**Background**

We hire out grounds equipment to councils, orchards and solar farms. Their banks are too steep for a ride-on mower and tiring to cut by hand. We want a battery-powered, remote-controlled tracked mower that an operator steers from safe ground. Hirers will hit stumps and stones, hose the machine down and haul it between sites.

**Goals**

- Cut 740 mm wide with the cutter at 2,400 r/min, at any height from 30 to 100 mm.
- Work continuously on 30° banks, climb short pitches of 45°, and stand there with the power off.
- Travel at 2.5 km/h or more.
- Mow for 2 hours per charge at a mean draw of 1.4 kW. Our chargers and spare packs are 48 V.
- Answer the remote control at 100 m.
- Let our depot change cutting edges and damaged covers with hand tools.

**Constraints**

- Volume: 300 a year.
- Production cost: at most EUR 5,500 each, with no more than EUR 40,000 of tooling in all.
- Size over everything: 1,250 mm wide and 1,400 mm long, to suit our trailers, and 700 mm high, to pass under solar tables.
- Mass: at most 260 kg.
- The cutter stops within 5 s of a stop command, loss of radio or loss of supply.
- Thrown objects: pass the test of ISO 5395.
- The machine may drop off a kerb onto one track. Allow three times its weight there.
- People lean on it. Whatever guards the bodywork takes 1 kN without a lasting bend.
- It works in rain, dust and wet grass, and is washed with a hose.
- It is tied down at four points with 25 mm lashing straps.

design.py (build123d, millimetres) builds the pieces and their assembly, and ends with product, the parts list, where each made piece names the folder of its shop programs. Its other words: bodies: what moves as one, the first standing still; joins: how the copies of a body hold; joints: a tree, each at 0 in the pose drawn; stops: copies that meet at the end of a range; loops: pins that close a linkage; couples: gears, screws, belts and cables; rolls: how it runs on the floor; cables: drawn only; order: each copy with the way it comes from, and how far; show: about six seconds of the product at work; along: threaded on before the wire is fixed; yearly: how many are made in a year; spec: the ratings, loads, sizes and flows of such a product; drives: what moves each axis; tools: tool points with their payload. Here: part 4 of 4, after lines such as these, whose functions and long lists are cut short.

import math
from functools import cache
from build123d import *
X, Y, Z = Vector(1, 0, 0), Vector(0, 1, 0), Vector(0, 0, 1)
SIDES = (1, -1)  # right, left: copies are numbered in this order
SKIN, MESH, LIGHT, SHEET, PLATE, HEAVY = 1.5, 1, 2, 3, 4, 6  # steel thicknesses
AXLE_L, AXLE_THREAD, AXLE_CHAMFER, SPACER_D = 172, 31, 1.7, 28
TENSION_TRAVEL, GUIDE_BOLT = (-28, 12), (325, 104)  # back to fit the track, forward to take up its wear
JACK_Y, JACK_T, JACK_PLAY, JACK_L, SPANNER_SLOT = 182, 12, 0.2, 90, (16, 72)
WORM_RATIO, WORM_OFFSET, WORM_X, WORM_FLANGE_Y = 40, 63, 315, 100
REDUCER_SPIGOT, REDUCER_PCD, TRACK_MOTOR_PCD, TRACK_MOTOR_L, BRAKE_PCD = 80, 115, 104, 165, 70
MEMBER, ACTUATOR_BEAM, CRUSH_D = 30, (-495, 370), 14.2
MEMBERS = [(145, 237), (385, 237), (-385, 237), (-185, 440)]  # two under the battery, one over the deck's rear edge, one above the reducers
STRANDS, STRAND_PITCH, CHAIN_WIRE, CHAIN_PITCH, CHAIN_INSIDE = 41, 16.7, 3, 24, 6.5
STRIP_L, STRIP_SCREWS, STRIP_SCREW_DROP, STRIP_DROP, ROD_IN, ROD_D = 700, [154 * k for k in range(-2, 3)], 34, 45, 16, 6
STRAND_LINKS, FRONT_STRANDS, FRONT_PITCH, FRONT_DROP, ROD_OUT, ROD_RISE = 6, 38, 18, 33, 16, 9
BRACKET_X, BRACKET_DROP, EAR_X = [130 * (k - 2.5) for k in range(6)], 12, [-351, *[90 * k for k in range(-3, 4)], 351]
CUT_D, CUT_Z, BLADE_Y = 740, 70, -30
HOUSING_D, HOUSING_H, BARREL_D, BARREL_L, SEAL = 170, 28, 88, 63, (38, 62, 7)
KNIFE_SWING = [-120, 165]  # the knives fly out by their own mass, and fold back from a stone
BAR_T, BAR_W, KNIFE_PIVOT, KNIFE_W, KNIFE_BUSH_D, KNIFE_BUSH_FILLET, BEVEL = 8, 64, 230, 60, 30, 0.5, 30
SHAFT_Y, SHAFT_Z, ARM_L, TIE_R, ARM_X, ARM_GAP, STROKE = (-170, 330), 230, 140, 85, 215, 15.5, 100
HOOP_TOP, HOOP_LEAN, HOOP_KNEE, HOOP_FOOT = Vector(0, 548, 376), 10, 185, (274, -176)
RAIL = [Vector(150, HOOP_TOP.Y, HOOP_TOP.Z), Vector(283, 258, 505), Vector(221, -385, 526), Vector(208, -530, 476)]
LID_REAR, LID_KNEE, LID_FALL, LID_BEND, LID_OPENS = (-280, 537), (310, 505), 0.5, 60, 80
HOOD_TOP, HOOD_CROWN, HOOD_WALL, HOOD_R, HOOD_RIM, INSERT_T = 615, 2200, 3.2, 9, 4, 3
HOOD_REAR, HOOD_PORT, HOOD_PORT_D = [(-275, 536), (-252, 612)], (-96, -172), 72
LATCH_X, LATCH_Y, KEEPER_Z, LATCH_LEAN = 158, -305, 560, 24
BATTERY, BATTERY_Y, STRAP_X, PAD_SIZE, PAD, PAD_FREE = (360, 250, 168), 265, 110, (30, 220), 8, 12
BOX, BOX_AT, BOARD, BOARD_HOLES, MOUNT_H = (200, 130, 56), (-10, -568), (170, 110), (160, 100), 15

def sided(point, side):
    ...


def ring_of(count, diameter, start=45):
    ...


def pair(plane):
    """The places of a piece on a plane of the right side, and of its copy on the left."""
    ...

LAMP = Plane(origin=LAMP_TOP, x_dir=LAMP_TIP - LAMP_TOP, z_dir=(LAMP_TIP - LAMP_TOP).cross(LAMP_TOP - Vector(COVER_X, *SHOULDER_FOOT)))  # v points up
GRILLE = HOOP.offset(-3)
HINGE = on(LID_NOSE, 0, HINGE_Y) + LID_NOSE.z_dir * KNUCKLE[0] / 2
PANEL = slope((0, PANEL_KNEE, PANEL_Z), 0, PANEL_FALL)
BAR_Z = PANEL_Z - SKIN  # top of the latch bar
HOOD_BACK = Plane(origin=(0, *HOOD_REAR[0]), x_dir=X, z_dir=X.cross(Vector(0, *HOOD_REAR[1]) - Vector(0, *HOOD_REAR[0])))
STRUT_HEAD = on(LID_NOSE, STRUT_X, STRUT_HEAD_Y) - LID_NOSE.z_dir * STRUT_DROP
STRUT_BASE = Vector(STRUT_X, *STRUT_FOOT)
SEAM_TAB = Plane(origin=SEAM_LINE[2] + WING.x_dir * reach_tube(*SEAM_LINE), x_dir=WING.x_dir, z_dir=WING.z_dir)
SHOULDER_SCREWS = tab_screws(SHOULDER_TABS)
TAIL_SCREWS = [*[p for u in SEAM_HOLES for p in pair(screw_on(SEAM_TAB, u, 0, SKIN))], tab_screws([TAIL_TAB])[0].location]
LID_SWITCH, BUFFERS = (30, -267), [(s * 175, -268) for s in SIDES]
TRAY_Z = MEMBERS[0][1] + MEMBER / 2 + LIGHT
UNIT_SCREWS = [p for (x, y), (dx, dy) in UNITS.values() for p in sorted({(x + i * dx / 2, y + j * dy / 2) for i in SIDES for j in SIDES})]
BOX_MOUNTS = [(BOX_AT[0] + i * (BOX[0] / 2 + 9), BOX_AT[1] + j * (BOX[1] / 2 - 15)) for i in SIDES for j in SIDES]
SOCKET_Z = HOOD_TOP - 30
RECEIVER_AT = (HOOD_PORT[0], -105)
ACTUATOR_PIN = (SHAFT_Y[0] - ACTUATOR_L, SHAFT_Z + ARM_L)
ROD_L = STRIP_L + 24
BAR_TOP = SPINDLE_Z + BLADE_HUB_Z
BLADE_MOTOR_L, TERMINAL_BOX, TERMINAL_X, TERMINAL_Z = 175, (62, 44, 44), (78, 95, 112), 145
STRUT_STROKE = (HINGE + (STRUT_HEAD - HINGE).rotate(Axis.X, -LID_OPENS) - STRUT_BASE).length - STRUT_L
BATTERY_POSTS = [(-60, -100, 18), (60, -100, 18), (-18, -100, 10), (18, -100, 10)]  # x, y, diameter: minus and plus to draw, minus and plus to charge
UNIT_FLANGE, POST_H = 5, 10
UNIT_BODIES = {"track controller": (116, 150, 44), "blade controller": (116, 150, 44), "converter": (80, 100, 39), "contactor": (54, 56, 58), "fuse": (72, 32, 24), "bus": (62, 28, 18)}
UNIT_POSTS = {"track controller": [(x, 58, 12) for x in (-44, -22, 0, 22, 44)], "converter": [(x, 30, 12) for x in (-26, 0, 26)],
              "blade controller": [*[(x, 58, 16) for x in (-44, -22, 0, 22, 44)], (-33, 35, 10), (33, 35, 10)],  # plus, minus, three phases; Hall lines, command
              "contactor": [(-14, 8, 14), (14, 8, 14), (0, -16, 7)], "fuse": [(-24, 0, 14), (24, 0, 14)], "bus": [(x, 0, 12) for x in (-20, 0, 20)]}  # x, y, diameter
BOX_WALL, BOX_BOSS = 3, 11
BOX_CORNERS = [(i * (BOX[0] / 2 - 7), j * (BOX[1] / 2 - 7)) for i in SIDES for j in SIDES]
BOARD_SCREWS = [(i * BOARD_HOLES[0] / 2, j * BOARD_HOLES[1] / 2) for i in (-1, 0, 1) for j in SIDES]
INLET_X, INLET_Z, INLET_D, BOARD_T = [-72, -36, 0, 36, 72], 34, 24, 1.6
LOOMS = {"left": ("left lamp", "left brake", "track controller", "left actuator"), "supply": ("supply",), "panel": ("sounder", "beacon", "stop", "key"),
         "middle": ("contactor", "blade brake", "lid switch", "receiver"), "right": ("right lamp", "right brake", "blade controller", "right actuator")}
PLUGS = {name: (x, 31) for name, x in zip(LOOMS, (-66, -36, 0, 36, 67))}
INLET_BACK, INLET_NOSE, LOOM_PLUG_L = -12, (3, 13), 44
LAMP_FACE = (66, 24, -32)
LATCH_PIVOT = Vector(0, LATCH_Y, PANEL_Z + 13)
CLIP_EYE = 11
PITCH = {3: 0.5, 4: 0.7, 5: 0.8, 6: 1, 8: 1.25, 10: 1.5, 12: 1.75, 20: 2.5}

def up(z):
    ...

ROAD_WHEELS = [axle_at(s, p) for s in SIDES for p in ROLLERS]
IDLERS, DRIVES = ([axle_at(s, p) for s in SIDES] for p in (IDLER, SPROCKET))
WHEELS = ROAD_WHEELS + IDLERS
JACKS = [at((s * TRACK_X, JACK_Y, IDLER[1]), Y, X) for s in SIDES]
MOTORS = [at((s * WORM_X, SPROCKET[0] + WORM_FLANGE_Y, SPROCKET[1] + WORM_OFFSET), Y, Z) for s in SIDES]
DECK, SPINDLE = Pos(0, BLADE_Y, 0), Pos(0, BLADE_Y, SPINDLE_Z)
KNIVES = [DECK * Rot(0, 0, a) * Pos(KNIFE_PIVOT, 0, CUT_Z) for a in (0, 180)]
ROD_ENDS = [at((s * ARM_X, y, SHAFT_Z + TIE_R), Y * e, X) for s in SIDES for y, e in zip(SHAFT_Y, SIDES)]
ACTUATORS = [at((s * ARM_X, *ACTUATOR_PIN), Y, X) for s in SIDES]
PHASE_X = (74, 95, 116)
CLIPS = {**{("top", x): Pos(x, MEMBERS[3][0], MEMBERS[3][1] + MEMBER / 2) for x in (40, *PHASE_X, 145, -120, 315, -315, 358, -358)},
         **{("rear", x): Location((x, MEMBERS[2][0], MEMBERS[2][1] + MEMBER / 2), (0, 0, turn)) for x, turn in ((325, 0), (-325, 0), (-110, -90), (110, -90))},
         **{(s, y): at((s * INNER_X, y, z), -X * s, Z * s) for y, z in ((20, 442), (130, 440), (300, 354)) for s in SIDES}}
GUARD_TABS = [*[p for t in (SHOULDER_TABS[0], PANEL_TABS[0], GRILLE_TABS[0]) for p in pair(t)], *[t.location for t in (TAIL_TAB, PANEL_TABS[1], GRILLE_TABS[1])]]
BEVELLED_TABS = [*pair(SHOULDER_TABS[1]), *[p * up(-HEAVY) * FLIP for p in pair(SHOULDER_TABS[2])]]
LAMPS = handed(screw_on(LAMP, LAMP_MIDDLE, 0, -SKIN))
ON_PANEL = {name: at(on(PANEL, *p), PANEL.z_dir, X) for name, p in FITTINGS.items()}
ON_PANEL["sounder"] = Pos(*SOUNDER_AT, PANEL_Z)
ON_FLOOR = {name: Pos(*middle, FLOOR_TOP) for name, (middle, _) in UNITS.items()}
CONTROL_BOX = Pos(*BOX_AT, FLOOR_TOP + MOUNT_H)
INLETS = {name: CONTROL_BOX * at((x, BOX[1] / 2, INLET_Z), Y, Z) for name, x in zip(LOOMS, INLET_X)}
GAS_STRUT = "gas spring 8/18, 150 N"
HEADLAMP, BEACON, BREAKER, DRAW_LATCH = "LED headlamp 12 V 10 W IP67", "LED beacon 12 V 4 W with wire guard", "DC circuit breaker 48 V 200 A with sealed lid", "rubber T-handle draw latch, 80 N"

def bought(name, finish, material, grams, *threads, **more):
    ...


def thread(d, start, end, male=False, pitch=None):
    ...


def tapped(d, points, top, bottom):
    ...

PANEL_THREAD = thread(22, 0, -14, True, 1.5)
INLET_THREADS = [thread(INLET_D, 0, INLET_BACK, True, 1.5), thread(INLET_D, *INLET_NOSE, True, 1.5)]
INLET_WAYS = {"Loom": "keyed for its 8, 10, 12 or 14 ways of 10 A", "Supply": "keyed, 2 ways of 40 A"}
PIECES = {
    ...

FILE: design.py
    "Lid buffer": bought("self-adhesive rubber buffer 16 x 11", "black rubber", "rubber EPDM", 2),
    "Gas strut rod": bought(GAS_STRUT, "chrome", "steel", 70), "Gas strut cylinder": bought(GAS_STRUT, "black paint", "steel", 90),
    "Battery": bought("sealed lithium-ion battery 48 V 67 Ah IP67 with protection board for 200 A lasting and 300 A for 10 s, separate 25 A charge port and thermistor", "#26282c paint", "steel", 21000),
    "Track controller": bought("dual brushless motor controller 48 V 2 x 60 A IP67", "aluminium", "aluminium", 1100),
    "Blade controller": bought("brushless motor controller 48 V 150 A IP67 with electric braking", "aluminium", "aluminium", 1200),
    "Converter": bought("DC converter 48 V to 12 V 40 A IP67 with input fuse", "aluminium", "aluminium", 560),
    "Contactor": bought("sealed DC contactor 48 V 250 A, coil 12 V 6 W, with precharge resistor", "black plastic", "PBT-GF30 V0", 430),
    "Main fuse": bought("bolt-down fuse 58 V 200 A in a covered holder", "black plastic", "PBT-GF30 V0", 90),
    "Minus bus": bought("covered bus bar 250 A", "black plastic", "PBT-GF30 V0", 110),
    "Box mount": bought("rubber mount 15 x 15, M5", "black rubber", "rubber NR", 8, thread(5, 0, -8, True), thread(5, MOUNT_H, MOUNT_H - 7)),
    "Control box": bought("die-cast box IP66 200 x 130 x 59 with vent, drilled for its sockets", "#9aa0a6 paint", "aluminium A380", 570, *tapped(4, BOX_CORNERS, BOX[2], BOX[2] - 12), *tapped(3, BOARD_SCREWS, BOX_BOSS, BOX_BOSS - 7)),
    "Control box lid": bought("lid with gasket for the die-cast box", "#9aa0a6 paint", "aluminium A380", 210),
    **{f"{kind} socket": bought(f"sealed panel socket M24 IP67, {ways}, with gasket and a lead to its board plug", "black plastic", "PA6-GF30 V0", 25, *INLET_THREADS) for kind, ways in INLET_WAYS.items()},
    **{f"{kind} plug": bought(f"moulded plug with screw ring M24 IP67, {ways}", "black plastic", "PA6-GF30 V0", 25, thread(INLET_D, INLET_NOSE[0] + 1, INLET_NOSE[1], pitch=1.5)) for kind, ways in INLET_WAYS.items()},
    "Box socket nut": bought("panel nut M24 x 1.5", "black plastic", "PA6", 3, thread(INLET_D, 0, 5, pitch=1.5)),
    "Charge socket": bought("charging socket 48 V 20 A with screw cap", "black plastic", "PA6-GF30 V0", 60, thread(28, 0, -14, True, 1.5)),
    "Socket nut": bought("panel nut M28 x 1.5", "black plastic", "PA6", 4, thread(28, 0, 6, pitch=1.5)),
    "Radio receiver": bought("potted radio receiver 2.4 GHz 5 V with fail-safe", "black plastic", "ABS", 18),
    "Lid switch": bought("inductive proximity switch M12, NPN normally open, range 4 mm, 12 V", "chrome", "brass", 25, thread(12, 8, -38, True, 1)),
    "Switch nut": bought("thin nut M12 x 1", "chrome", "brass", 4, thread(12, 0, 4, pitch=1)),
    "Stop guard": bought("guard collar for a 22 mm stop button", "#f5c400 plastic", "PC", 18),
    "Stop button": bought("emergency stop button 22 mm, latching", "#d81e14 plastic", "PC", 30, PANEL_THREAD),
    "Power switch": bought("rotary switch 22 mm, 12 V 10 A", "black plastic", "PA6", 25, PANEL_THREAD),
    "Sounder": bought("panel buzzer 22 mm 12 V 0.3 W", "black plastic", "ABS", 20, PANEL_THREAD),
    "Contact block": bought("sealed contact and terminal block with ring nut, 22 mm, 10 A", "black plastic", "PA6 V0", 25, thread(22, 0, -16, pitch=1.5)),
    "Beacon": bought(BEACON, "#ff9a12 plastic", "PC", 110, thread(20, 0, -14, True, 1.5)), "Beacon cage": bought(BEACON, "chrome", "steel", 35),
    "Beacon nut": bought("panel nut M20 x 1.5", "black plastic", "PA6", 3, thread(20, 0, 6, pitch=1.5)),
    "Breaker": bought(BREAKER, "#d9dcdc plastic", "PC V0", 240, *tapped(4, [(0, s * 33) for s in SIDES], 0, 8)), "Breaker lid": bought(BREAKER, "clear", "PC", 20),
}


def n(name, *numbers):
    """Copies by number: n("Axle", 1, 2) or n("Axle", range(1, 9))."""
    return [f"{name}-{k}" for item in numbers for k in (item if isinstance(item, range) else [item])]


def first(count, name):
    return n(name, range(1, count + 1))


def two(name, k):
    """The k-th pair of copies."""
    return n(name, 2 * k - 1, 2 * k)


def joined(how, one, *others):
    return [[other, one, how] for other in others]


def put(copies, way=None, travel=60, **more):
    return {"put": [copies] if isinstance(copies, str) else copies, **({"from": list(way), "travel": travel} if way is not None else {}), **more}


def group(name, *steps):
    return {"group": name, "steps": list(steps)}


def hinge(name, parent, point, axis=X, **more):
    return {"name": name, "type": "hinge", "on": parent, "moves": name, "at": list(point), "axis": list(axis), **more}


def normal(place):
    return Plane(place).z_dir


HANDS = [(k, s, hand, X * s) for k, (s, hand) in enumerate(zip(SIDES, ("right", "left")), 1)]  # number, side, name, outward
BODIES, JOINTS, JOINS, COUPLES, LOOPS, STOPS, DRIVEN = {"frame": ["Side plate-1"]}, [], [], [], [], [], []

# Chassis: MIG welded in a fixture, with its nuts projection welded beforehand
for k, s, hand, out in HANDS:
    plate, cheek = f"Side plate-{k}", f"{hand.title()} cheek-1"
    JOINS += joined("weld", plate, *first(2, "End beam"), *first(4, "Cross member"), "Actuator beam-1", *n("Frame post", k, k + 2), "Floor-1", "Rear wall-1", cheek, *n("Outrigger", k, k + 2), *n("Lashing loop", k, k + 2))
    JOINS += joined("weld", f"{hand.title()} track beam-1", *n("Outrigger", k, k + 2), f"Jack plate-{k}", f"Beam web-{k}") + joined("weld", "End beam-1", cheek)
FLOOR_NUTS = first(len(UNIT_SCREWS) + len(BOX_MOUNTS), "Floor nut") + n("Tray nut", 5, 6)
JOINS += joined("weld", "End beam-2", *first(5, "Beam nut")) + joined("weld", "Floor-1", "End beam-2", "Rear wall-1", *FLOOR_NUTS) + joined("weld", "Battery tray-1", *first(2, "Cross member"), *first(4, "Tray nut"))
JOINS += joined("weld", "Actuator beam-1", *first(4, "Actuator lug"), *first(2, "Crush tube")) + joined("weld", "Cross member-2", *first(2, "Strut foot"))
JOINS += joined("weld", "Cross member-3", *two("Frame post", 1)) + joined("weld", "Cross member-1", *two("Frame post", 2))
ORDER = [group("floor", put("Floor-1"), put(FLOOR_NUTS, -Z, 10)), group("tray", put("Battery tray-1"), put(first(4, "Tray nut"), -Z, 10)),
         group("rear beam", put("End beam-2"), put(first(5, "Beam nut"), Y, 10)),
         put("Side plate-1"), put([*first(4, "Cross member"), "Actuator beam-1"], -X), put("End beam-1", -X), put("@rear beam", -X), put("@floor", Z, 20), put("Side plate-2", -X), put("Rear wall-1", -Y, 120),
         put(["Right cheek-1", "Left cheek-1"], Z, 160), put("@tray", Z), put([*first(4, "Actuator lug"), *first(4, "Frame post")], Y, 30), put(first(2, "Strut foot"), -Z, 90), put(first(2, "Crush tube"), Z, 35)]
for k, s, hand, out in HANDS:
    ORDER += [put([*n("Outrigger", k, k + 2), *n("Lashing loop", k, k + 2)], out), group(f"{hand} beam", put(f"{hand.title()} track beam-1"), put([f"Jack plate-{k}", f"Beam web-{k}"], -Z, 120)), put(f"@{hand} beam", out)]

# Cable clips, bonded on after coating, and the electrics on the floor
for k, ((seat, _), place) in enumerate(CLIPS.items(), 1):
    JOINS.append([f"Cable clip-{k}", {"top": "Cross member-4", "rear": "Cross member-3", 1: "Side plate-1", -1: "Side plate-2"}[seat], "glue"])
    ORDER.append(put(f"Cable clip-{k}", normal(place), 20))
ORDER += [put([f"{name}-1" for name in ("Track controller", "Blade controller", "Converter", "Contactor", "Main fuse", "Minus bus")] + first(4, "Box mount") + first(2, "Standoff"), Z, 40),
          group("control box", put("Control box-1"), put("Logic board-1", Z), put(first(len(BOARD_SCREWS), "Board screw"), Z), put([*first(4, "Loom socket"), "Supply socket-1"], Y, 15), put(first(5, "Box socket nut"), -Y, 12),
                put("Control box lid-1", Z, 20), put(first(4, "Box screw"), Z, 15)),
          put("@control box", Z, 40), put(first(len(UNIT_SCREWS), "Unit screw, thread lock") + first(4, "Mount screw, thread lock"), Z, 300), put([*first(4, "Loom plug"), "Supply plug-1"], path=[[0, 12, 0], [0, 0, 50], [0, 30, 0], [0, 0, 220]])]

# Running gear and track drives
for k, s, hand, out in HANDS:
    sprocket, rotor, tensioner, jack, track = f"{hand} sprocket", f"{hand} rotor", f"{hand} tensioner", f"{hand} jack screw", f"Track-{k}"
    housing, idler = f"{hand.title()} reducer housing-1", len(ROAD_WHEELS) + k
    BODIES[sprocket] = [f"{name}-{k}" for name in ("Sprocket", "Worm wheel", "Sprocket key", "End washer", "Sprocket screw, thread lock")]
    BODIES[rotor] = [f"{name}-{k}" for name in ("Worm", "Track motor rotor", "Brake disc")]
    BODIES[jack] = [f"Jack screw, locking patch-{k}", *two("Jack nut", k)]
    BODIES[tensioner] = [*[f"{name}-{k}" for name in ("Tension fork", "Guide washer", "Guide bolt, thread lock", "Guide nut", "Fork block")], *two("Fork spacer", k), f"Axle-{idler}", f"Bearing spacer-{idler}",
                         *[c for name in ("Wheel bearing inner", "Axle washer", "Axle nut") for c in two(name, idler)]]
    # The tensioner slides with its axle nuts and guide bolt slack; tightened, they clamp both cheeks of the beam to the fork
    JOINTS += [hinge(sprocket, "frame", DRIVES[k - 1].position, -X), hinge(rotor, "frame", MOTORS[k - 1].position, Y),
               hinge(jack, "frame", JACKS[k - 1].position, Y, range=[-360 * t / PITCH[12] for t in TENSION_TRAVEL[::-1]]),
               {**hinge(tensioner, "frame", IDLERS[k - 1].position, Y, range=list(TENSION_TRAVEL), holds_by=[f"Guide washer-{k}", f"{hand.title()} track beam-1"]), "type": "slide"}]
    COUPLES += [{"follows": rotor, "drive": sprocket, "ratio": WORM_RATIO * s, "between": [f"Worm-{k}", f"Worm wheel-{k}"], "unit": True},
                {"follows": tensioner, "drive": jack, "ratio": -PITCH[12] / 360, "between": [f"Fork block-{k}", f"Jack screw, locking patch-{k}"]}]
    # 3.2 N m x 40 x 0.7 = 89 N m at 75 rpm and 3 km/h; the controller gives 200 for a moment. The steepest climb, 45 degrees, asks 96.
    DRIVEN.append({"joint": sprocket, "by": [f"Track motor stator-{k}", f"Track motor rotor-{k}"], "rated": 89, "peak": 200, "speed": 450, "brake": True})
    ORDER += [put(f"Jack screw, locking patch-{k}", -Y, JACK_L + 5), put(f"Jack nut-{2 * k - 1}", Y, JACK_L), put(f"Jack nut-{2 * k}", Y, JACK_L),
              group(f"{hand} fork", put(f"Tension fork-{k}"), put(f"Fork block-{k}", -Y, 15), put(f"Guide nut-{k}", -out, 5)), put(f"@{hand} fork", Y, 200)]
    JOINS += joined("weld", f"Tension fork-{k}", f"Fork block-{k}", f"Guide nut-{k}")
    for w, title in (*zip(range(3 * k - 2, 3 * k + 1), ("rear idler", "rear roller", "front roller")), (idler, "front idler")):
        name, rim = f"{hand} {title}", f"Idler-{k}" if w == idler else f"Road wheel-{w}"
        BODIES[name] = [rim, *two("Wheel bearing outer", w)]
        JOINTS.append(hinge(name, tensioner if w == idler else "frame", WHEELS[w - 1].position, -X))
        COUPLES.append({"follows": name, "drive": sprocket, "between": [rim, f"Sprocket-{k}"], "belt": track})
        JOINS += joined("press", rim, *two("Wheel bearing outer", w))
        spacers = two("Fork spacer", k) if w == idler else two("Wheel spacer", w)
        bearing = lambda b, way: put([f"Wheel bearing inner-{b}", f"Wheel bearing outer-{b}"], way, 25)
        ORDER += [group(name, put(rim), bearing(2 * w - 1, -out), put(f"Bearing spacer-{w}", out), bearing(2 * w, out), put(spacers[0], out, 30), put(spacers[1], -out, 30)),
                  put(f"@{name}", Y if w == idler else -Z, 140)]
        ORDER += [put(f"Axle-{w}", out, AXLE_L + 5), *[put(f"{piece}-{2 * w - e}", way, 30) for piece in ("Axle washer", "Axle nut") for e, way in ((1, out), (0, -out))]]
    ORDER += [put(f"{name}-{k}", out, 25) for name in ("Guide washer", "Guide bolt, thread lock")]
    ORDER += [group(f"{hand} gear motor", put([housing, f"Worm wheel-{k}", f"Worm-{k}"]), put([f"Track motor stator-{k}", f"Track motor rotor-{k}"], Y), put(n("Track motor screw", range(4 * k - 3, 4 * k + 1)), Y, 25),
                    put([f"Track brake-{k}", f"Brake disc-{k}"], Y), put(n("Brake screw", range(3 * k - 2, 3 * k + 1)), Y, 50)),
              put(f"@{hand} gear motor", path=[list(-out * 115), [0, 15, 0], [0, 0, 240]]), put(n("Reducer screw, thread lock", range(4 * k - 3, 4 * k + 1)), out, 25), put(f"Sprocket key-{k}", Z, 15),
              *[put(f"{name}-{k}", out) for name in ("Sprocket", "End washer", "Sprocket screw, thread lock")]]
# Each track is endless, and is levered over its wheels with the idler drawn back
ORDER.append(put(first(2, "Track"), in_place="wound"))

# Deck, cutter and lift
DECK_RIBS = [c for name in ("Deck rib", "Lug rib") for c in first(2, name)]
DECK_WELDED = [*first(2, "Deck skirt"), "Spindle pad-1", *DECK_RIBS, *first(2, "Deck runner"), *first(4, "Deck lug")]
BODIES["deck"] = ["Deck top-1", *DECK_WELDED, "Skid ring-1", *first(8, "Lug bush"), "Spindle housing-1", *first(2, "Spindle bearing outer"),
                  "Spindle seal-1", "Blade motor stator-1", *first(4, "Blade motor screw"), "Blade brake-1", *first(3, "Blade brake screw")]
BODIES["blade"] = ["Spindle shaft-1", *first(2, "Spindle bearing inner"), "Spindle spacer-1", "Blade key-1", "Blade hub-1", "Blade bar-1", "Blade washer-1", "Blade bolt, thread lock-1", "Blade motor rotor-1", "Blade brake disc-1",
                   *[c for name in ("Bar screw, thread lock", "Knife bush", "Knife bolt", "Knife washer", "Knife nut") for c in first(2, name)]]
JOINS += joined("weld", "Deck top-1", *DECK_WELDED) + joined("weld", "Deck skirt-1", "Deck skirt-2") + joined("weld", "Skid ring-1", *first(2, "Deck skirt")) + joined("weld", "Spindle pad-1", *first(2, "Deck rib"))
JOINS += [j for k in (1, 2) for j in joined("weld", f"Lug rib-{k}", *two("Deck lug", k))]
JOINS += joined("press", "Spindle housing-1", *first(2, "Spindle bearing outer"), "Spindle seal-1") + joined("press", "Spindle shaft-1", "Spindle bearing inner-2")
JOINS += [j for k in range(1, 5) for j in joined("press", f"Deck lug-{k}", *two("Lug bush", k))]
for k, (name, y) in enumerate(zip(("rear rockshaft", "front rockshaft"), SHAFT_Y), 1):
    arms, pins = n("Lift arm", range(4 * k - 3, 4 * k + 1)), (1, 2, 5, 6) if k == 1 else (3, 4)
    BODIES[name] = [f"Rockshaft tube-{k}", *arms, *two("Rockshaft bush", k), *two("Deck pin", k), *two("Deck pin clip", k), *n("Link pin", *pins), *n("Link pin clip", *pins)]
    JOINTS.append(hinge(name, "frame", (0, y, SHAFT_Z), -X))
    JOINS += joined("weld", f"Rockshaft tube-{k}", *arms) + joined("press", f"Rockshaft tube-{k}", *two("Rockshaft bush", k))
    ORDER += [group(name, put(f"Rockshaft tube-{k}"), put(arms[:2], X, 190), put(arms[2:], -X, 190), put(f"Rockshaft bush-{2 * k - 1}", X, 25), put(f"Rockshaft bush-{2 * k}", -X, 25),
                    *[step for j, way in ((2 * k - 1, X), (2 * k, -X)) for step in (group(f"stub {j}", put(f"Lift shaft-{j}"), put(f"Shaft shim-{j}", -way, 30)), put(f"@stub {j}", way, 30))]),
              put(f"@{name}", -Z, 300), put(f"Shaft screw, thread lock-{2 * k - 1}", X, 25), put(f"Shaft screw, thread lock-{2 * k}", -X, 25)]
JOINTS += [hinge("deck", "rear rockshaft", (0, SHAFT_Y[0] - ARM_L, SHAFT_Z)), hinge("blade", "deck", SPINDLE.position, -Z)]
LOOPS.append({"between": ["deck", "front rockshaft"], "at": [0, SHAFT_Y[1] - ARM_L, SHAFT_Z], "axis": list(X)})
# The motor's 14 N m take 81 A, and the controller's 150 A give 26. The cutter is balanced as a group before it goes on.
# The controller brakes it in work; without current the spring brake's 8 N m stop its 0.12 kg m2 (3.8 kJ) in 4 s.
DRIVEN.append({"joint": "blade", "by": ["Blade motor stator-1", "Blade motor rotor-1"], "rated": 14, "peak": 26, "speed": 14400, "brake": True})
spindle_bearing = lambda b, way, travel: put([f"Spindle bearing inner-{b}", f"Spindle bearing outer-{b}"], way, travel)
ORDER += [group("cutter", put("Blade bar-1"), put(first(2, "Knife"), -Z, 30), put(first(2, "Knife bush"), -Z, 20), put(first(2, "Knife bolt"), -Z, 40), put(first(2, "Knife washer"), Z, 25), put(first(2, "Knife nut"), Z, 25),
                put("Blade hub-1", Z, 20), put(first(2, "Bar screw, thread lock"), -Z, 24)),
          group("spindle", put("Spindle housing-1"), spindle_bearing(1, -Z, 30), put("Spindle spacer-1", Z, 70),
                group("spindle shaft", put("Spindle shaft-1"), spindle_bearing(2, -Z, 95)), put("@spindle shaft", Z, 115), put("Blade key-1", path=[[4.5, 0, 0], [0, 0, -40]]), put("Spindle seal-1", -Z, 35)),
          group("deck", put("Deck top-1"), put("Deck skirt-1", -Z), put("Deck skirt-2", -Z), put(first(2, "Deck runner"), -Z, 100), put("Skid ring-1", -Z), put("Spindle pad-1", Z), put(DECK_RIBS, Z), put(first(4, "Deck lug"), Z),
                *[put(n("Lug bush", *numbers), way, 10) for numbers, way in (((1, 4, 5, 8), X), ((2, 3, 6, 7), -X))],
                put("@spindle", Z, 100), put(["Blade motor stator-1", "Blade motor rotor-1"], Z, 30), put(first(4, "Blade motor screw"), Z, 55),
                put(["Blade brake-1", "Blade brake disc-1"], Z, 30), put(first(3, "Blade brake screw"), Z, 60),
                put("@cutter", -Z, 50), put("Blade washer-1", -Z, 10), put("Blade bolt, thread lock-1", -Z, 45)),
          put("@deck", -Z, 450), *[put(n("Deck pin", k, k + 2), out, 32) for k, s, hand, out in HANDS]]
for k, s, hand, out in HANDS:
    tie, case, lift = f"{hand} tie rod", f"{hand} actuator", f"{hand} lift"
    BODIES.update({f"{hand} knife": [f"Knife-{k}"], tie: [f"Tie rod-{k}", *two("Rod end", k), *two("Rod end nut", k)], case: [f"Lift actuator-{k}"], lift: [f"Actuator rod-{k}"]})
    JOINTS += [hinge(f"{hand} knife", "blade", KNIVES[k - 1].position, -Z, range=KNIFE_SWING, holds_by="load"), hinge(tie, "rear rockshaft", ROD_ENDS[2 * k - 2].position), hinge(case, "frame", ACTUATORS[k - 1].position),
               {**hinge(lift, case, ACTUATORS[k - 1].position, Y, range=[-STROKE / 2, STROKE / 2]), "type": "slide"}]
    LOOPS += [{"between": [tie, "front rockshaft"], "at": list(ROD_ENDS[2 * k - 1].position), "axis": list(X)},
              {"between": [lift, "rear rockshaft"], "at": [s * ARM_X, SHAFT_Y[0], ACTUATOR_PIN[1]], "axis": list(X)}]
    STOPS += [{"joint": lift, "at": e * STROKE / 2, "between": [f"Actuator rod-{k}", f"Lift actuator-{k}"]} for e in SIDES]
    ORDER += [group(tie, put(f"Rod end-{2 * k - 1}"), put(f"Rod end nut-{2 * k - 1}", Y, 30), put(f"Tie rod-{k}", Y, 30), group(f"{hand} rod end", put(f"Rod end-{2 * k}"), put(f"Rod end nut-{2 * k}", -Y, 30)), put(f"@{hand} rod end", Y, 30)),
              put(f"@{tie}", path=[[0, 0, 85], [0, 40, 0], [0, 0, 120]]), put([f"Lift actuator-{k}", f"Actuator rod-{k}"], path=[[0, 0, 39], [0, -45, 0], [0, 0, 100]]),
              put(n("Link pin", k, k + 2, k + 4), path=[list(out * 32), [0, -45, 0], [0, 0, 180]]), put(f"Link pin-{k + 6}", path=[list(out * 40), [0, 0, 150]])]
# Two actuators, switched together and kept in step by the rockshaft, drive the one lift; each holds by its self-locking screw, not by a brake
# They only push: the deck's weight keeps the rods on their nuts, and on a hump it floats up on its skid ring
DRIVEN.append({"joint": "right lift", "by": ["Lift actuator-1", "Actuator rod-1"], "rated": 1500, "peak": 1800, "speed": 8, "brake": True})
ORDER += [put([*first(4, "Deck pin clip"), *first(8, "Link pin clip")], Z, 20)]
JOINS += [[f"{pin} clip-{k}", f"{pin}-{k}", "snap"] for pin, count in (("Deck pin", 4), ("Link pin", 8)) for k in range(1, count + 1)]

# Guard frame: MIG welded in a fixture, then bolted on
JOINS += joined("weld", "Guard rail-1", "Front hoop-1", "Upper rail-1", *first(2, "Rail post"), *first(2, "Rail leg"), "Latch bar-1", *n("Cover tab", range(1, 5), 7, 8), *first(4, "Shoulder tab"), *first(2, "Seam tab"))
JOINS += joined("weld", "Front hoop-1", *first(2, "Hoop foot"), *n("Cover tab", 5, 6, 9), *first(4, "Hinge lug")) + joined("weld", "Upper rail-1", *first(2, "Rail post"))
ORDER += [group("guard frame", put("Guard rail-1"), put("Front hoop-1", RAIL[0] - Vector(RAIL[0].X, *tuple(RAIL[1])[1:])), put(first(2, "Rail post"), Z), put("Upper rail-1", Z), put(first(2, "Hoop foot"), -Y), put(first(2, "Rail leg"), -Z),
                put("Latch bar-1", Y, 80), put(first(4, "Hinge lug"), HINGE - HOOP_TOP, 30),
                *[put(copy, Plane(place).x_dir, 20) for copy, place in (*zip(first(9, "Cover tab"), GUARD_TABS), *zip(first(4, "Shoulder tab"), BEVELLED_TABS), *zip(first(2, "Seam tab"), pair(SEAM_TAB)))]),
          put("@guard frame", path=[[0, 60, 0], [0, 0, 350]]), *[put(f"Foot bolt-{k}", path=[[0, 0, 25], [-120 * SIDES[(k - 1) % 2], 0, 0], [0, 200, 0]]) for k in (3, 4, 1, 2)],
          put(first(2, "Leg bolt"), Z, 200), put(first(4, "Guard nut"), -Z, 150), put(n("Guard nut", 5, 6), path=[[0, 0, -20], [0, -250, 0]])]

# Control plate, covers and curtains; the blue meshes are bonded on with panel adhesive
PANEL_PARTS = [(["Stop guard-1", "Power switch-1", "Breaker-1", "Breaker lid-1"], 1), (["Beacon-1", "Beacon cage-1"], 1), ("Stop button-1", 1), (n("Contact block", 1, 2) + ["Beacon nut-1"] + first(2, "Breaker screw"), -1)]
ORDER += [group("socket", put("Socket bracket-1"), put(["Charge socket-1", "Radio receiver-1"], Z), put("Socket nut-1", -Z, 35), put(first(2, "Receiver screw"), Z, 15), put(first(2, "Receiver nut"), -Z, 10)),
          put(["@socket"], Z), put([*first(2, "Lid buffer"), *n("Cover screw", 24, 25)], Z),
          group("lid switch", put("Lid switch-1"), put("Switch nut-1", Z, 15)), put("@lid switch", Z), put("Switch nut-2", -Z, 40),
          group("control plate", put("Control plate-1"), *[put(copies, PANEL.z_dir * e, 70) for copies, e in PANEL_PARTS], put("Sounder-1", Z), put("Contact block-3", -Z)),
          put("@control plate", Z, 120), put(n("Cover screw", 12, 13, 14), PANEL.z_dir, 15),
          put(["Latch base-1", "Latch strap-1"], Z), put(["Latch base-2", "Latch strap-2"], Z), put(first(4, "Latch screw, thread lock"), Z, 15),
          group("rear band", put("Rear band-1"), put("Vent backing-1", Y)), put("@rear band", -Y, 350), put(n("Cover screw", 18, 19), Z, 15)]
JOINS += joined("press", "Beacon-1", "Beacon cage-1")  # the cage comes fitted to the beacon's base
JOINS += joined("glue", "Rear band-1", "Vent backing-1") + joined("glue", "Latch bar-1", *first(2, "Lid buffer"))
for k, s, hand, out in HANDS:
    shoulder, face = f"{hand.title()} shoulder-1", sided(LAMP.z_dir, s)
    JOINS += joined("glue", shoulder, f"Rear shoulder mesh-{k}", f"Front shoulder mesh-{k}", f"Side mesh-{k}")
    ORDER += [group(f"{hand} shoulder", put(shoulder), put([f"Rear shoulder mesh-{k}", f"Front shoulder mesh-{k}"], -Z, 40), put(f"Side mesh-{k}", -out - Z, 15), put(f"Lamp guard-{k}", face, 20),
                    put([f"Headlamp-{k}", f"Headlamp lens-{k}"], -face, 15), put(n("Lamp screw", range(k, 9, 2)), face, 15), put(n("Lamp nut", range(k, 9, 2)), -face, 12)),
              put(f"@{hand} shoulder", path=[list(out * 12), [0, 0, 200]]), put(n("Side screw, thread lock", range(k, 7, 2)), out, 12),
              *[put(f"Cover screw-{2 * j + k}", sided(screw_plane.z_dir, s), 15) for j, screw_plane in enumerate(SHOULDER_SCREWS)]]
ORDER += [put("Rear cover-1", Vector(0, -1, 0.4), 200), *[put(f"Cover screw-{k}", normal(place), 15) for k, place in enumerate(TAIL_SCREWS, 7)]]
EARS, STRAND_SETS = first(len(EAR_X), "Rod ear"), (first(FRONT_STRANDS, "Chain strand"), n("Chain strand", range(FRONT_STRANDS + 1, FRONT_STRANDS + STRANDS + 1)))
JOINS += joined("weld", "Curtain bracket-1", *EARS)
for k, (name, way, carrier, strands) in enumerate(zip(("front curtain", "rear curtain"), (Y, -Y), ([put("Curtain bracket-1"), put(EARS, Y, 30)], [put("Curtain strip-1")]), STRAND_SETS), 1):
    JOINS += joined("linked", f"Curtain rod-{k}", *strands)
    ORDER.append(group(name, *carrier, put(strands, -Z, 20), put(f"Curtain rod-{k}", X, ROD_L), put(f"Rod nut-{2 * k - 1}", X * way.Y, 15), put(f"Rod nut-{2 * k}", -X * way.Y, 15)))
ORDER += [put("@front curtain", Y, 30), put(first(len(BRACKET_X), "Bracket screw, thread lock"), Y, 14), put("@rear curtain", -Z, 30), put(first(len(STRIP_SCREWS), "Strip screw, thread lock"), -Y, 14)]
JOINS += [[f"Battery pad-{k}", f"Battery strap-{k}", "glue"] for k in (1, 2)]
ORDER += [put("Battery-1", Z, 300), *[step for k in (1, 2) for step in (group(f"strap {k}", put(f"Battery strap-{k}"), put(f"Battery pad-{k}", -Z, 180)), put(f"@strap {k}", Z, 200))], put(n("Cover screw", range(20, 24)), Z, 15)]

# Lid: mesh, hinge plate, brackets and cleats are spot welded, ribs and knuckles TIG welded; the hood is bonded to the cleats and screwed at the keepers
LID_TOPS = [*first(2, "Hinge knuckle"), *first(2, "Keeper bracket"), *first(2, "Hood cleat")]
LID_WELDED = ["Lid mesh-1", "Hinge plate-1", *first(2, "Lid rib"), *LID_TOPS]
BODIES["lid"] = ["Lid-1", *LID_WELDED, "Hood-1", "Hood grille-1", *first(2, "Latch keeper"), *first(4, "Keeper screw, locking patch"), *first(2, "Strut lug"), *two("Strut pin", 2), *two("Small pin clip", 3)]
BODIES.update({"right latch": ["Latch strap-1"], "left latch": ["Latch strap-2"]})
JOINS += joined("weld", "Lid-1", *LID_WELDED) + joined("weld", "Hinge plate-1", *first(2, "Lid rib"), *first(2, "Strut lug")) + joined("glue", "Hood-1", *first(2, "Hood cleat"), "Hood grille-1")
JOINS += [[f"Small pin clip-{k}", pin, "snap"] for k, pin in enumerate([*first(2, "Hinge pin"), *first(4, "Strut pin")], 1)]
LATCH_OPENS = 90
JOINTS += [*[hinge(f"{hand} latch", "frame", LATCH_PIVOT + X * s * LATCH_X, range=[0, LATCH_OPENS], holds_by=[f"Latch strap-{k}", f"Latch keeper-{k}"]) for k, s, hand, out in HANDS],
           hinge("lid", "frame", HINGE, -X, range=[0, LID_OPENS], after={"right latch": 60, "left latch": 60}, holds_by=["Gas strut rod-1", "Gas strut cylinder-1"])]
for k, s, hand, out in HANDS:
    ram, cylinder, base = f"{hand} strut rod", f"{hand} strut cylinder", sided(STRUT_BASE, s)
    BODIES.update({ram: [f"Gas strut rod-{k}"], cylinder: [f"Gas strut cylinder-{k}"]})
    JOINTS += [hinge(ram, "frame", base), {**hinge(cylinder, ram, base, (STRUT_HEAD - STRUT_BASE).normalized(), range=[0, STRUT_STROKE]), "type": "slide"}]
    LOOPS.append({"between": [cylinder, "lid"], "at": list(sided(STRUT_HEAD, s)), "axis": list(X)})
STOPS += [{"joint": "lid", "at": LID_OPENS, "between": ["Gas strut rod-1", "Gas strut cylinder-1"]}, {"joint": "lid", "at": 0, "between": ["Lid-1", "Lid buffer-1"]}]
ORDER += [group("lid", put("Lid-1"), put(["Lid mesh-1", "Hinge plate-1"], -Z), put([*first(2, "Lid rib"), *first(2, "Strut lug")], -Z), put(LID_TOPS, Z),
                group("hood", put("Hood-1"), put("Hood grille-1", -Z, 170)), put("@hood", Z, 120), put(first(2, "Latch keeper"), -Y, 30), put(first(4, "Keeper screw, locking patch"), HOOD_BACK.z_dir, 15),
                *[step for k, s, hand, out in HANDS for step in (put([f"Gas strut rod-{k}", f"Gas strut cylinder-{k}"], -out, 20), put(f"Strut pin-{k + 2}", -out, 22), put(f"Small pin clip-{k + 4}", Y, 12))]),
          put("@lid", Z, 420), put("Hinge pin-1", -X, 50), put("Hinge pin-2", X, 50), *[put(f"Strut pin-{k}", path=[list(-out * 22), [0, 0, -200]]) for k, s, hand, out in HANDS],
          put(two("Small pin clip", 1), Y, 120), put(two("Small pin clip", 2), path=[[0, 14, 0], [0, 0, -200]]),
          put("Grille-1", GRILLE.z_dir + GRILLE.y_dir * 0.02, 60), put(n("Cover screw", 15, 16, 17), GRILLE.z_dir, 15)]

# Rails, drivers and inputs
# 48 V, 200 A lasting and 300 A for 10 s: battery > main fuse (200 A) > breaker (200 A) > contactor, in 35 mm2 > blade controller (150 A) and track controller (2 x 60 A), 16 mm2 each; all return by the minus bus.
#   The drives take 135 A at their rated loads, and 275 A with all three at their peaks.
# 48 V, 20 A: charge socket > the battery's charge port, which cuts out at 25 A.   48 V, 11 A: breaker > converter, in 16 mm2 up to the converter's own fuse.
# 12 V, 40 A: converter > logic board, in 4 mm2, main fuse 20 A. It carries 14 A at most, and 31 A while both actuators start. Behind that fuse:
#   7.5 A: power switch > stop button > contactor coil, blade brake, both track brakes and the coils of all lift relays. The button, the switch or a lost supply drops every drive, and all three brakes close by their springs.
#   2 x 5 A: lift master relay > one actuator each.   3 A: a relay that follows the power switch > headlamps, beacon, sounder, lid switch.
# 5 V, 0.1 A: the logic board's regulator > its controller chip, the receiver and the actuators' potentiometers.
# Track motors, with their Hall encoders and thermistors: track controller, one hybrid cable of 3 x 6 mm2 each.
# Blade motor: blade controller, three leads of 16 mm2 and one for its Hall encoder and thermistor. These and the blade brake's lead hang in loops, which take up the lift.
# Lift actuators: two pairs of change-over relays on the logic board, 2 x 1 mm2 and three signal cores each.   Brakes, contactor, headlamps, beacon, sounder: low-side switches on the logic board, 2 x 0.75 mm2 each.
# Receiver, lid switch, both controllers' pulse and status lines: pins of the logic board.
# Power leads end in ring lugs under rubber boots, the others in keyed plugs
RED, DARK = "#c0281e rubber", "black rubber"


def end(place, point, way=Z, body="frame"):
    """A terminal: a point of a placed piece, and the way that a lead leaves it."""
    plane = Plane(place)
    return body, plane.from_local_coords(Vector(point)), plane.from_local_coords(way) - plane.origin


def cable(d, finish, start, *course):
    """From one terminal to another, by points of the frame; a point may name its body and heading, as a terminal does."""
    *ways, (body, last, out) = course
    ways = [w if isinstance(tuple(w)[0], str) else ("frame", Vector(w), None) for w in ways]
    points = [start[1], *[w[1] for w in ways], last]
    between = [[w[0], list(p), list(w[2] or ((b - p).normalized() + (p - a).normalized()).normalized())] for w, a, p, b in zip(ways, points, points[1:], points[2:])]
    return {"d": d, "finish": finish, "through": [[start[0], list(start[1]), list(start[2])], *between, [body, list(last), list(-out)]]}

def stud(name, k):
    x, y, _ = UNIT_POSTS[name][k]
    return end(ON_FLOOR[name], (x, y, UNIT_BODIES[name][2] + POST_H))


def loom(name, d, *course):
    """A lead from the back of its loom's plug."""
    inlet, leads = next(item for item in LOOMS.items() if name in item[1])
    spot = ring_of(4, 9)[leads.index(name)] if len(leads) > 1 else (0, 0)
    return cable(d, DARK, end(INLETS[inlet], (*spot, LOOM_PLUG_L)), *course)


def lift_loop(x, terminal, rise):
    """A lead's way forward at x, and round a half circle back to its terminal on the deck."""
    _, (tx, _, tz), _ = terminal
    top, turn = MEMBERS[3][1] + MEMBER / 2 + CLIP_EYE + rise, 45
    return [("frame", Vector(x, -90, top), Y), ("frame", Vector(x, turn, top), Y), ("frame", Vector(tx, turn + (top - tz) / 2, (top + tz) / 2), -Z), ("deck", Vector(tx, turn, tz), -Y), terminal]


def clip(*name, off=0, way=1):
    """Two points of the way through a clip, forward or back; off parts two thin leads."""
    return [end(CLIPS[name], (off, y * way, CLIP_EYE), Y * way) for y in (-16, 16)]


PACK = [end(Pos(0, BATTERY_Y, TRAY_Z), (x, y, BATTERY[2] + 12)) for x, y, _ in BATTERY_POSTS]
BREAKER_IN, BREAKER_OUT = (end(ON_PANEL["breaker"], (0, y, -62), -Z) for y in (12, -12))
under = lambda name, depth: end(ON_PANEL[name], (0, 0, -depth), -Z)
socket_pin = lambda x: end(Pos(*HOOD_PORT, SOCKET_Z), (x, 0, -34), -Z)
on_motor = lambda x, y, z: end(SPINDLE * up(HOUSING_H), (x, y, z), Y, "deck")
CABLES = [
    cable(12, RED, PACK[1], (100, 130, 482), (145, 20, 472), *clip("top", 145, way=-1), (140, -370, 425), (126, -460, 320), stud("fuse", 0)),
    cable(12, RED, stud("fuse", 1), (150, -440, 335), (70, -410, 345), (-50, -400, 370), BREAKER_IN),
    cable(12, RED, BREAKER_OUT, (-70, -450, 340), (50, -530, 335), stud("contactor", 0)),
    cable(9, RED, stud("contactor", 1), (205, -522, 320), stud("blade controller", 0)),
    cable(9, RED, stud("contactor", 1), (90, -560, 345), (-160, -530, 325), stud("track controller", 4)),
    cable(9, RED, BREAKER_OUT, (-135, -462, 335), stud("converter", 2)),
    cable(12, DARK, PACK[0], (-85, 105, 490), *clip("top", -120, way=-1), (-135, -345, 415), stud("bus", 1)),
    cable(9, DARK, stud("bus", 2), (-60, -475, 305), (200, -490, 312), stud("blade controller", 1)),
    cable(9, DARK, stud("bus", 0), (-215, -455, 300), stud("track controller", 3)),
    cable(5, DARK, stud("bus", 0), (-175, -500, 290), stud("converter", 1)),
    cable(4, RED, socket_pin(4), (-70, -110, 490), (10, 100, 485), PACK[3]),
    cable(4, DARK, socket_pin(-4), (-90, -110, 495), (-25, 100, 485), PACK[2]),
    *[cable(9, DARK, stud("blade controller", 2 + k), (250 + 14 * k, -425 + 8 * k, 322), (130 + 8 * k, -365 + 11 * k, 335), (x, -275, 425), *clip("top", x),
            *lift_loop(x, on_motor(TERMINAL_X[k], TERMINAL_BOX[1] / 2, TERMINAL_Z), 0)) for k, x in enumerate(PHASE_X)],
    cable(5, DARK, stud("blade controller", 5), (225, -450, 292), (110, -385, 315), (43, -275, 425), *clip("top", 40, off=3), *lift_loop(43, on_motor(30, 57.7, BLADE_MOTOR_L - 7), 20)),
    loom("blade brake", 5, (30, -410, 280), (37, -275, 415), *clip("top", 40, off=-3), *lift_loop(37, on_motor(0, 51, BLADE_MOTOR_L + 22), 20)),
    cable(12, DARK, stud("track controller", 2), (-245, -420, 318), *clip("rear", -110), *clip("rear", 110), (270, -350, 300), (315, -265, 435), *clip("top", 315), (315, 80, 476), end(MOTORS[0], (46, 0, 130), X)),
    cable(12, DARK, stud("track controller", 1), (-312, -390, 350), (-315, -265, 445), *clip("top", -315), (-315, 80, 476), end(MOTORS[1], (46, 0, 130), X)),
    *[cable(6, DARK, end(CONTROL_BOX, (*PLUGS[name], BOX_BOSS + BOARD_T)), end(place, (0, 0, INLET_BACK), -Z)) for name, place in INLETS.items()],
    loom("supply", 9, (-75, -425, 285), (-160, -470, 310), stud("converter", 0)),
    loom("track controller", 4, (-120, -432, 272), (-290, -440, 285), stud("track controller", 0)),
    loom("blade controller", 4, (100, -438, 278), (275, -456, 283), stud("blade controller", 6)),
    loom("contactor", 5, (45, -440, 290), (105, -560, 305), stud("contactor", 2)),
    loom("stop", 5, (-20, -425, 300), under("stop", SKIN + 42)), loom("key", 5, (10, -425, 300), (110, -440, 400), under("key", SKIN + 42)),
    loom("beacon", 5, (0, -430, 310), under("beacon", 14)), loom("sounder", 4, (-25, -410, 310), under("sounder", SKIN + 42)),
    loom("lid switch", 4, (20, -415, 290), (20, -330, 400), end(Pos(*LID_SWITCH, BAR_Z), (0, 0, -38), -Z)),
    loom("receiver", 4, (10, -410, 295), (-80, -260, 460), (-137, -190, 525), (-139, -165, 585), end(Pos(*RECEIVER_AT, SOCKET_Z), (-12, -14, 7), -Y))]
for k, s, hand, out in HANDS:
    side = lambda *points: [sided(p, s) for p in points]
    along = lambda off: [*clip("rear", s * 325, off=off), Vector(s * 350 + off, -260, 435), *clip("top", s * 358, off=off), *clip(s, 20, off=off), *clip(s, 130, off=off)]
    CABLES += [loom(f"{hand} actuator", 7, *side((110, -405, 290), (172, -350, 300), (178, -270, 385)), end(ACTUATORS[k - 1], (0, -40, 145), Z, f"{hand} actuator")),
               loom(f"{hand} brake", 5, *side((130, -428, 280), (285, -432, 270)), *along(2.7), *side((350, 225, 430)), end(MOTORS[k - 1], (20, 20 * s, TRACK_MOTOR_L + 36))),
               loom(f"{hand} lamp", 5, *side((130, -420, 275), (285, -425, 264)), *along(-2.7), *side((368, 220, 395)), *clip(s, 300), end(LAMPS[k - 1], (0, LAMP_FACE[2], -24), -Z))]

product = {
    "name": "Radio-controlled tracked slope mower robot", "yearly": 300, "pieces": PIECES, "bodies": BODIES, "joins": JOINS, "joints": JOINTS, "stops": STOPS, "loops": LOOPS, "couples": COUPLES, "drives": DRIVEN,
    "rolls": {"along": list(Y), "wheels": [[f"{hand} sprocket", f"Sprocket-{k}"] for k, s, hand, out in HANDS]},
    "tools": [{"on": "Blade bar-1", "at": [0, BLADE_Y, BAR_TOP - BAR_T], "payload_kg": 0}],
    "cables": CABLES, "order": ORDER,
    "show": [{"light": True, "seconds": 0.5}, {"move": {"right lift": STROKE / 2}, "seconds": 1}, {"move": {"right lift": -STROKE / 2, "blade": 720}, "seconds": 1.5},
             {"move": {"roll": 600, "blade": 3600}, "seconds": 3, "steady": True}],
    "spec": {"size": [1080, None, HOOD_TOP], "grams": 234000, "volts": 48, "watts": 1400, "run_hours": 2, "use": "vehicle, outdoor", "rpm": 2400},
}
